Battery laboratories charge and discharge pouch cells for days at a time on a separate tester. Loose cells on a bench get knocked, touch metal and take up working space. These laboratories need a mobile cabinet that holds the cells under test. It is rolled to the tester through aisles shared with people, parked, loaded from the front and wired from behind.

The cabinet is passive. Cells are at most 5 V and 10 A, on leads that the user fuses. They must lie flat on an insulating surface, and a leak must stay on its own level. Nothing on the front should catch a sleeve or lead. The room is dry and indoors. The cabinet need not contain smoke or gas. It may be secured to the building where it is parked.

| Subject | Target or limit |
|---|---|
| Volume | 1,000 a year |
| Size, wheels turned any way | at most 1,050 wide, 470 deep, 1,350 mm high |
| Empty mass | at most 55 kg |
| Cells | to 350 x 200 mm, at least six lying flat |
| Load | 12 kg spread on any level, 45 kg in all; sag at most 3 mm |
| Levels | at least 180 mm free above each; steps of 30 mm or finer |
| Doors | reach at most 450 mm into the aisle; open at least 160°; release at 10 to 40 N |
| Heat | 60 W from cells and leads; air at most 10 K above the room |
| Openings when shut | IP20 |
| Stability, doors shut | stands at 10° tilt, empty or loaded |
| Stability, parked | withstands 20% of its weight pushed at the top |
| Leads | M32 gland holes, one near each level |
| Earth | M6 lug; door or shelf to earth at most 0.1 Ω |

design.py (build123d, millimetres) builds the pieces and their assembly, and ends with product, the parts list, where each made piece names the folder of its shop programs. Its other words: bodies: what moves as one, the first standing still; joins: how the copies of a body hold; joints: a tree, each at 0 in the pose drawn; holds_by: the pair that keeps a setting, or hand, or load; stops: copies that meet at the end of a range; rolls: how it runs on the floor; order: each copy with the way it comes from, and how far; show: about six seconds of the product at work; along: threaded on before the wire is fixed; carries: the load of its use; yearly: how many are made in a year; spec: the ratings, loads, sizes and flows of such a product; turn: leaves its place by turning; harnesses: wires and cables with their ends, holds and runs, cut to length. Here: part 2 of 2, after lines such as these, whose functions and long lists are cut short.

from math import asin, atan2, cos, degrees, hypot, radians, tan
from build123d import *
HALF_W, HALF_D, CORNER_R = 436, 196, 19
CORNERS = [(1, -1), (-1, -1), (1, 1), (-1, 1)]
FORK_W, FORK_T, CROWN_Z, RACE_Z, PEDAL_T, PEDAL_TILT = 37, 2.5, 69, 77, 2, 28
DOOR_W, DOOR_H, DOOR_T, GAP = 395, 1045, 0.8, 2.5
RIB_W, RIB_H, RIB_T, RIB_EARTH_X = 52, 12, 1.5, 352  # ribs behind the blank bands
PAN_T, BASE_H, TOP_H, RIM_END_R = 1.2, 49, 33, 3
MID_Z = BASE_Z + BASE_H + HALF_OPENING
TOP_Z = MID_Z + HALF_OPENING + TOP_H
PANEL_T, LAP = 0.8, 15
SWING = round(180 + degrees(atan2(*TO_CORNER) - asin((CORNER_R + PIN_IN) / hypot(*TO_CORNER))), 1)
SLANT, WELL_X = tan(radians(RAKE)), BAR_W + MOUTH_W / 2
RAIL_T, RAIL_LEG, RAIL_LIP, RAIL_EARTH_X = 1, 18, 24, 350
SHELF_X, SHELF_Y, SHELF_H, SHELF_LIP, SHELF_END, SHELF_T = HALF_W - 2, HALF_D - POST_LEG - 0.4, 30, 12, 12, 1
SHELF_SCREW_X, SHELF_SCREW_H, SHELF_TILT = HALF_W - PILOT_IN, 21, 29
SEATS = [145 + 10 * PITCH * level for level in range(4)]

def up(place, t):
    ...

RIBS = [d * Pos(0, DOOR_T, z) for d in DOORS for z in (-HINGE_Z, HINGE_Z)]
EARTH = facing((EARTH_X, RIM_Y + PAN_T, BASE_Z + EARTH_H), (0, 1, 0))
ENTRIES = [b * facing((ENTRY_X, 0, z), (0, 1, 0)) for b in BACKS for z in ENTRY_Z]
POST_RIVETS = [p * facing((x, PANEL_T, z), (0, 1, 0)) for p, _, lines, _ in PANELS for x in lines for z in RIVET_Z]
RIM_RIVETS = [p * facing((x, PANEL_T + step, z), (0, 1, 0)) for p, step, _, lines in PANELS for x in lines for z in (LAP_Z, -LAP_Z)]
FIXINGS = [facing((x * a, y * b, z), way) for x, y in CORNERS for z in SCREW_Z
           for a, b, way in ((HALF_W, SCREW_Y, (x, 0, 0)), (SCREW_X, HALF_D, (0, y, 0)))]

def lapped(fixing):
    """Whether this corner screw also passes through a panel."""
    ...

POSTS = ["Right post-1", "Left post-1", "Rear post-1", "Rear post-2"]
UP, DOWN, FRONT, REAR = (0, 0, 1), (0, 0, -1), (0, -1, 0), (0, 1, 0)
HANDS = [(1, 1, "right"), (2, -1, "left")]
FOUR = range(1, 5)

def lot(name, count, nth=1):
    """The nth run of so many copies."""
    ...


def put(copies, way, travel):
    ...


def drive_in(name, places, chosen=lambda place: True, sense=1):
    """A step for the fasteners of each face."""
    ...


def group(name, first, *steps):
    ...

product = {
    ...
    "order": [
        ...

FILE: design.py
        put(["Earth stud-1"], FRONT, 25),
        *[group(f"stiffener {n}", f"Base stiffener-{n}", put(lot("Caster nut", 4, n) + lot("Caster nut", 4, n + 2), UP, 20))
          for n in (1, 2)],
        put(["@stiffener 1", "@stiffener 2"], UP, 70),
        put(lot("Caster pad", 4), DOWN, 20),
        group("sill", "Stop rail-1", put(lot("Strap stud", 2) + lot("Magnet nut", 2), REAR, 14)),
        put(["@sill"], UP, 30),
        *[put([f"Caster {part}-{i}" for part in ("flange", "fork", "wheel", "pedal")], DOWN, 20) for i in FOUR],
        *[{"put": lot("Caster bolt", 16)[k::4], "path": [[0, 0, -18], [30 * s, 0, 0]]} for k, s in enumerate((-1, -1, 1, 1))],
        *[group(f"post {i}", POSTS[i - 1], *drive_in("Corner nut", FIXINGS, lambda f: f in FIXINGS[8 * i - 8:8 * i], -1),
                *[put(lot("Jamb nut", 4, n), (s, 0, 0), 5) for n, s, hand in HANDS if n == i]) for i in FOUR],
        put([f"@post {i}" for i in FOUR], UP, 80),
        *drive_in("Corner screw", FIXINGS, lambda f: f.position.Z < MID_Z and not lapped(f)),
        group("lintel", "Stop rail-2", put(lot("Magnet nut", 2, 2), REAR, 14)),
        group("top", "Top pan-1", put(lot("Buffer nut", 2), FRONT, 12), put(["@lintel"], DOWN, 30)),
        put(["@top"], UP, 70),
        *drive_in("Corner screw", FIXINGS, lambda f: f.position.Z > MID_Z and not lapped(f)),
        put(lot("Magnet", 4), FRONT, 50),
        put(lot("Magnet screw", 4), FRONT, 50),
        *[put([f"Side panel-{n}"], (s, 0, 0), 20) for n, s, hand in HANDS],
        # The shelves pass the door opening tilted, and are levelled between the posts; the upper three clear their neighbours
        {"put": ["Shelf-1"], "turn": {"at": (SHELF_X, 0, SEATS[0] + SHELF_H), "axis": REAR, "angle": SHELF_TILT},
         "path": [(-48, 0, RAIL_LIP), (0, -400, 0)]},
        *[{**put([f"Shelf-{i}"], FRONT, 400), "turn": {"at": (0, 0, SEATS[i - 1] + SHELF_H / 2), "axis": REAR, "angle": SHELF_TILT}}
          for i in (2, 4, 3)],
        *[{"put": lot("Shelf screw", 16)[k::4], "path": [(0, -20 * y, 0), (-100 * x, 0, 40), (0, -400, 0)]}
          for k, (x, y) in enumerate(CORNERS)],
        *[{"put": lot("Liner", 8)[n - 1::2], "path": [(0, 0, 40), (-40 * s, 0, 0), (0, -400, 0)]} for n, s, hand in HANDS],
        *[group(f"rib {i}", f"Door rib-{i}", put(lot("Hinge stud", 2, i) + earth, FRONT, 12))
          for i, earth in zip(FOUR, (["Strap stud-3"], [], [], ["Strap stud-4"]))],
        # Each rib is swung in under the lips of its door; each hinge goes through its window onto the studs
        *[group(f"door {n}", f"Door-{n}",
                *[{"put": [f"@rib {i}"], "turn": {"at": (RIBS[i - 1] * Pos(DOOR_W - 1, 0, RIB_W / 2)).position, "axis": REAR, "angle": 35},
                   "path": [(-20 * s, 0, 0), (0, 30, 0)]} for i in (2 * n - 1, 2 * n)],
                *[{"put": [f"Door leaf-{i}", f"Post leaf-{i}"], "path": [(0, 10, 0), (40 * s, 0, 0)]} for i in (2 * n - 1, 2 * n)],
                put(lot("Hinge nut", 4, n), REAR, 30)) for n, s, hand in HANDS],
        put(["@door 1", "@door 2"], FRONT, 40),
        *[{"put": lot("Hinge screw", 4, n), "path": [(-10 * s, 0, 0), (0, 7, 0), (-36 * s, 0, 0), (0, 0, 70), (0, 400, 0)]}
          for n, s, hand in HANDS],
        *[put([f"Pull-{n}"], Vector(s * SLANT, -1, 0).normalized(), 30) for n, s, hand in HANDS],
        *[{"put": c, "path": [(0, -12, 0), (0, 0, 60), (0, 400, 0)]} for c in (lot("Strap washer", 2), lot("Strap nut", 2))],
        *[put(c, REAR, 400) for c in (lot("Strap washer", 2, 2), lot("Strap nut", 2, 2))],
        group("back", "Back half-1", put(["Back half-2"], (-1, 0, 0), 20), put(lot("Seam rivet", 6), (1, 0, 0), 12)),
        put(["@back"], REAR, 40),
        *drive_in("Post rivet", POST_RIVETS),
        *drive_in("Rim rivet", RIM_RIVETS),
        put(lot("Wall tether", 2), REAR, 10),
        *drive_in("Corner screw", FIXINGS, lapped),
        *[put(c, REAR, 25) for c in (lot("Grommet", 4), lot("Wall buffer", 2), ["Earth nut-1"], ["Earth washer-1"], ["Earth nut-2"])],
    ],
    "show": [
        {"move": {"roll": 250}, "seconds": 1.5},
        {"move": {f"brake {i}": 2 * PEDAL_TILT for i in FOUR}, "seconds": 0.7},
        {"move": {"right door": SWING}, "seconds": 1.3},
        {"move": {"left door": SWING}, "seconds": 1.3},
        {"move": {"right door": 0, "left door": 0}, "seconds": 1.7},
    ],
    "carries": [{"on": lot("Liner", 8), "newtons": 600}],  # 15 kg on each shelf
    # The cabinet draws no power: the ratings are those of the user's cells and fused leads, with volts and amps
    # for one channel. Tab clamps are sold separately, and the pierced doors hold back no gas
    "spec": {"size": [2 * (HALF_W + PAN_T), None, TOP_Z], "volts": 5, "amps": 10, "ka": 0.3, "watts_lost": 60, "cooling": "AN", "ip": 20,
             "mates": [["Earth stud-1", "stud M6", EARTH.position, REAR],
                       *[[f"Back half-{1 + i // 2}", "gland hole M32", up(e, PANEL_T).position, REAR] for i, e in enumerate(ENTRIES)]]},
}
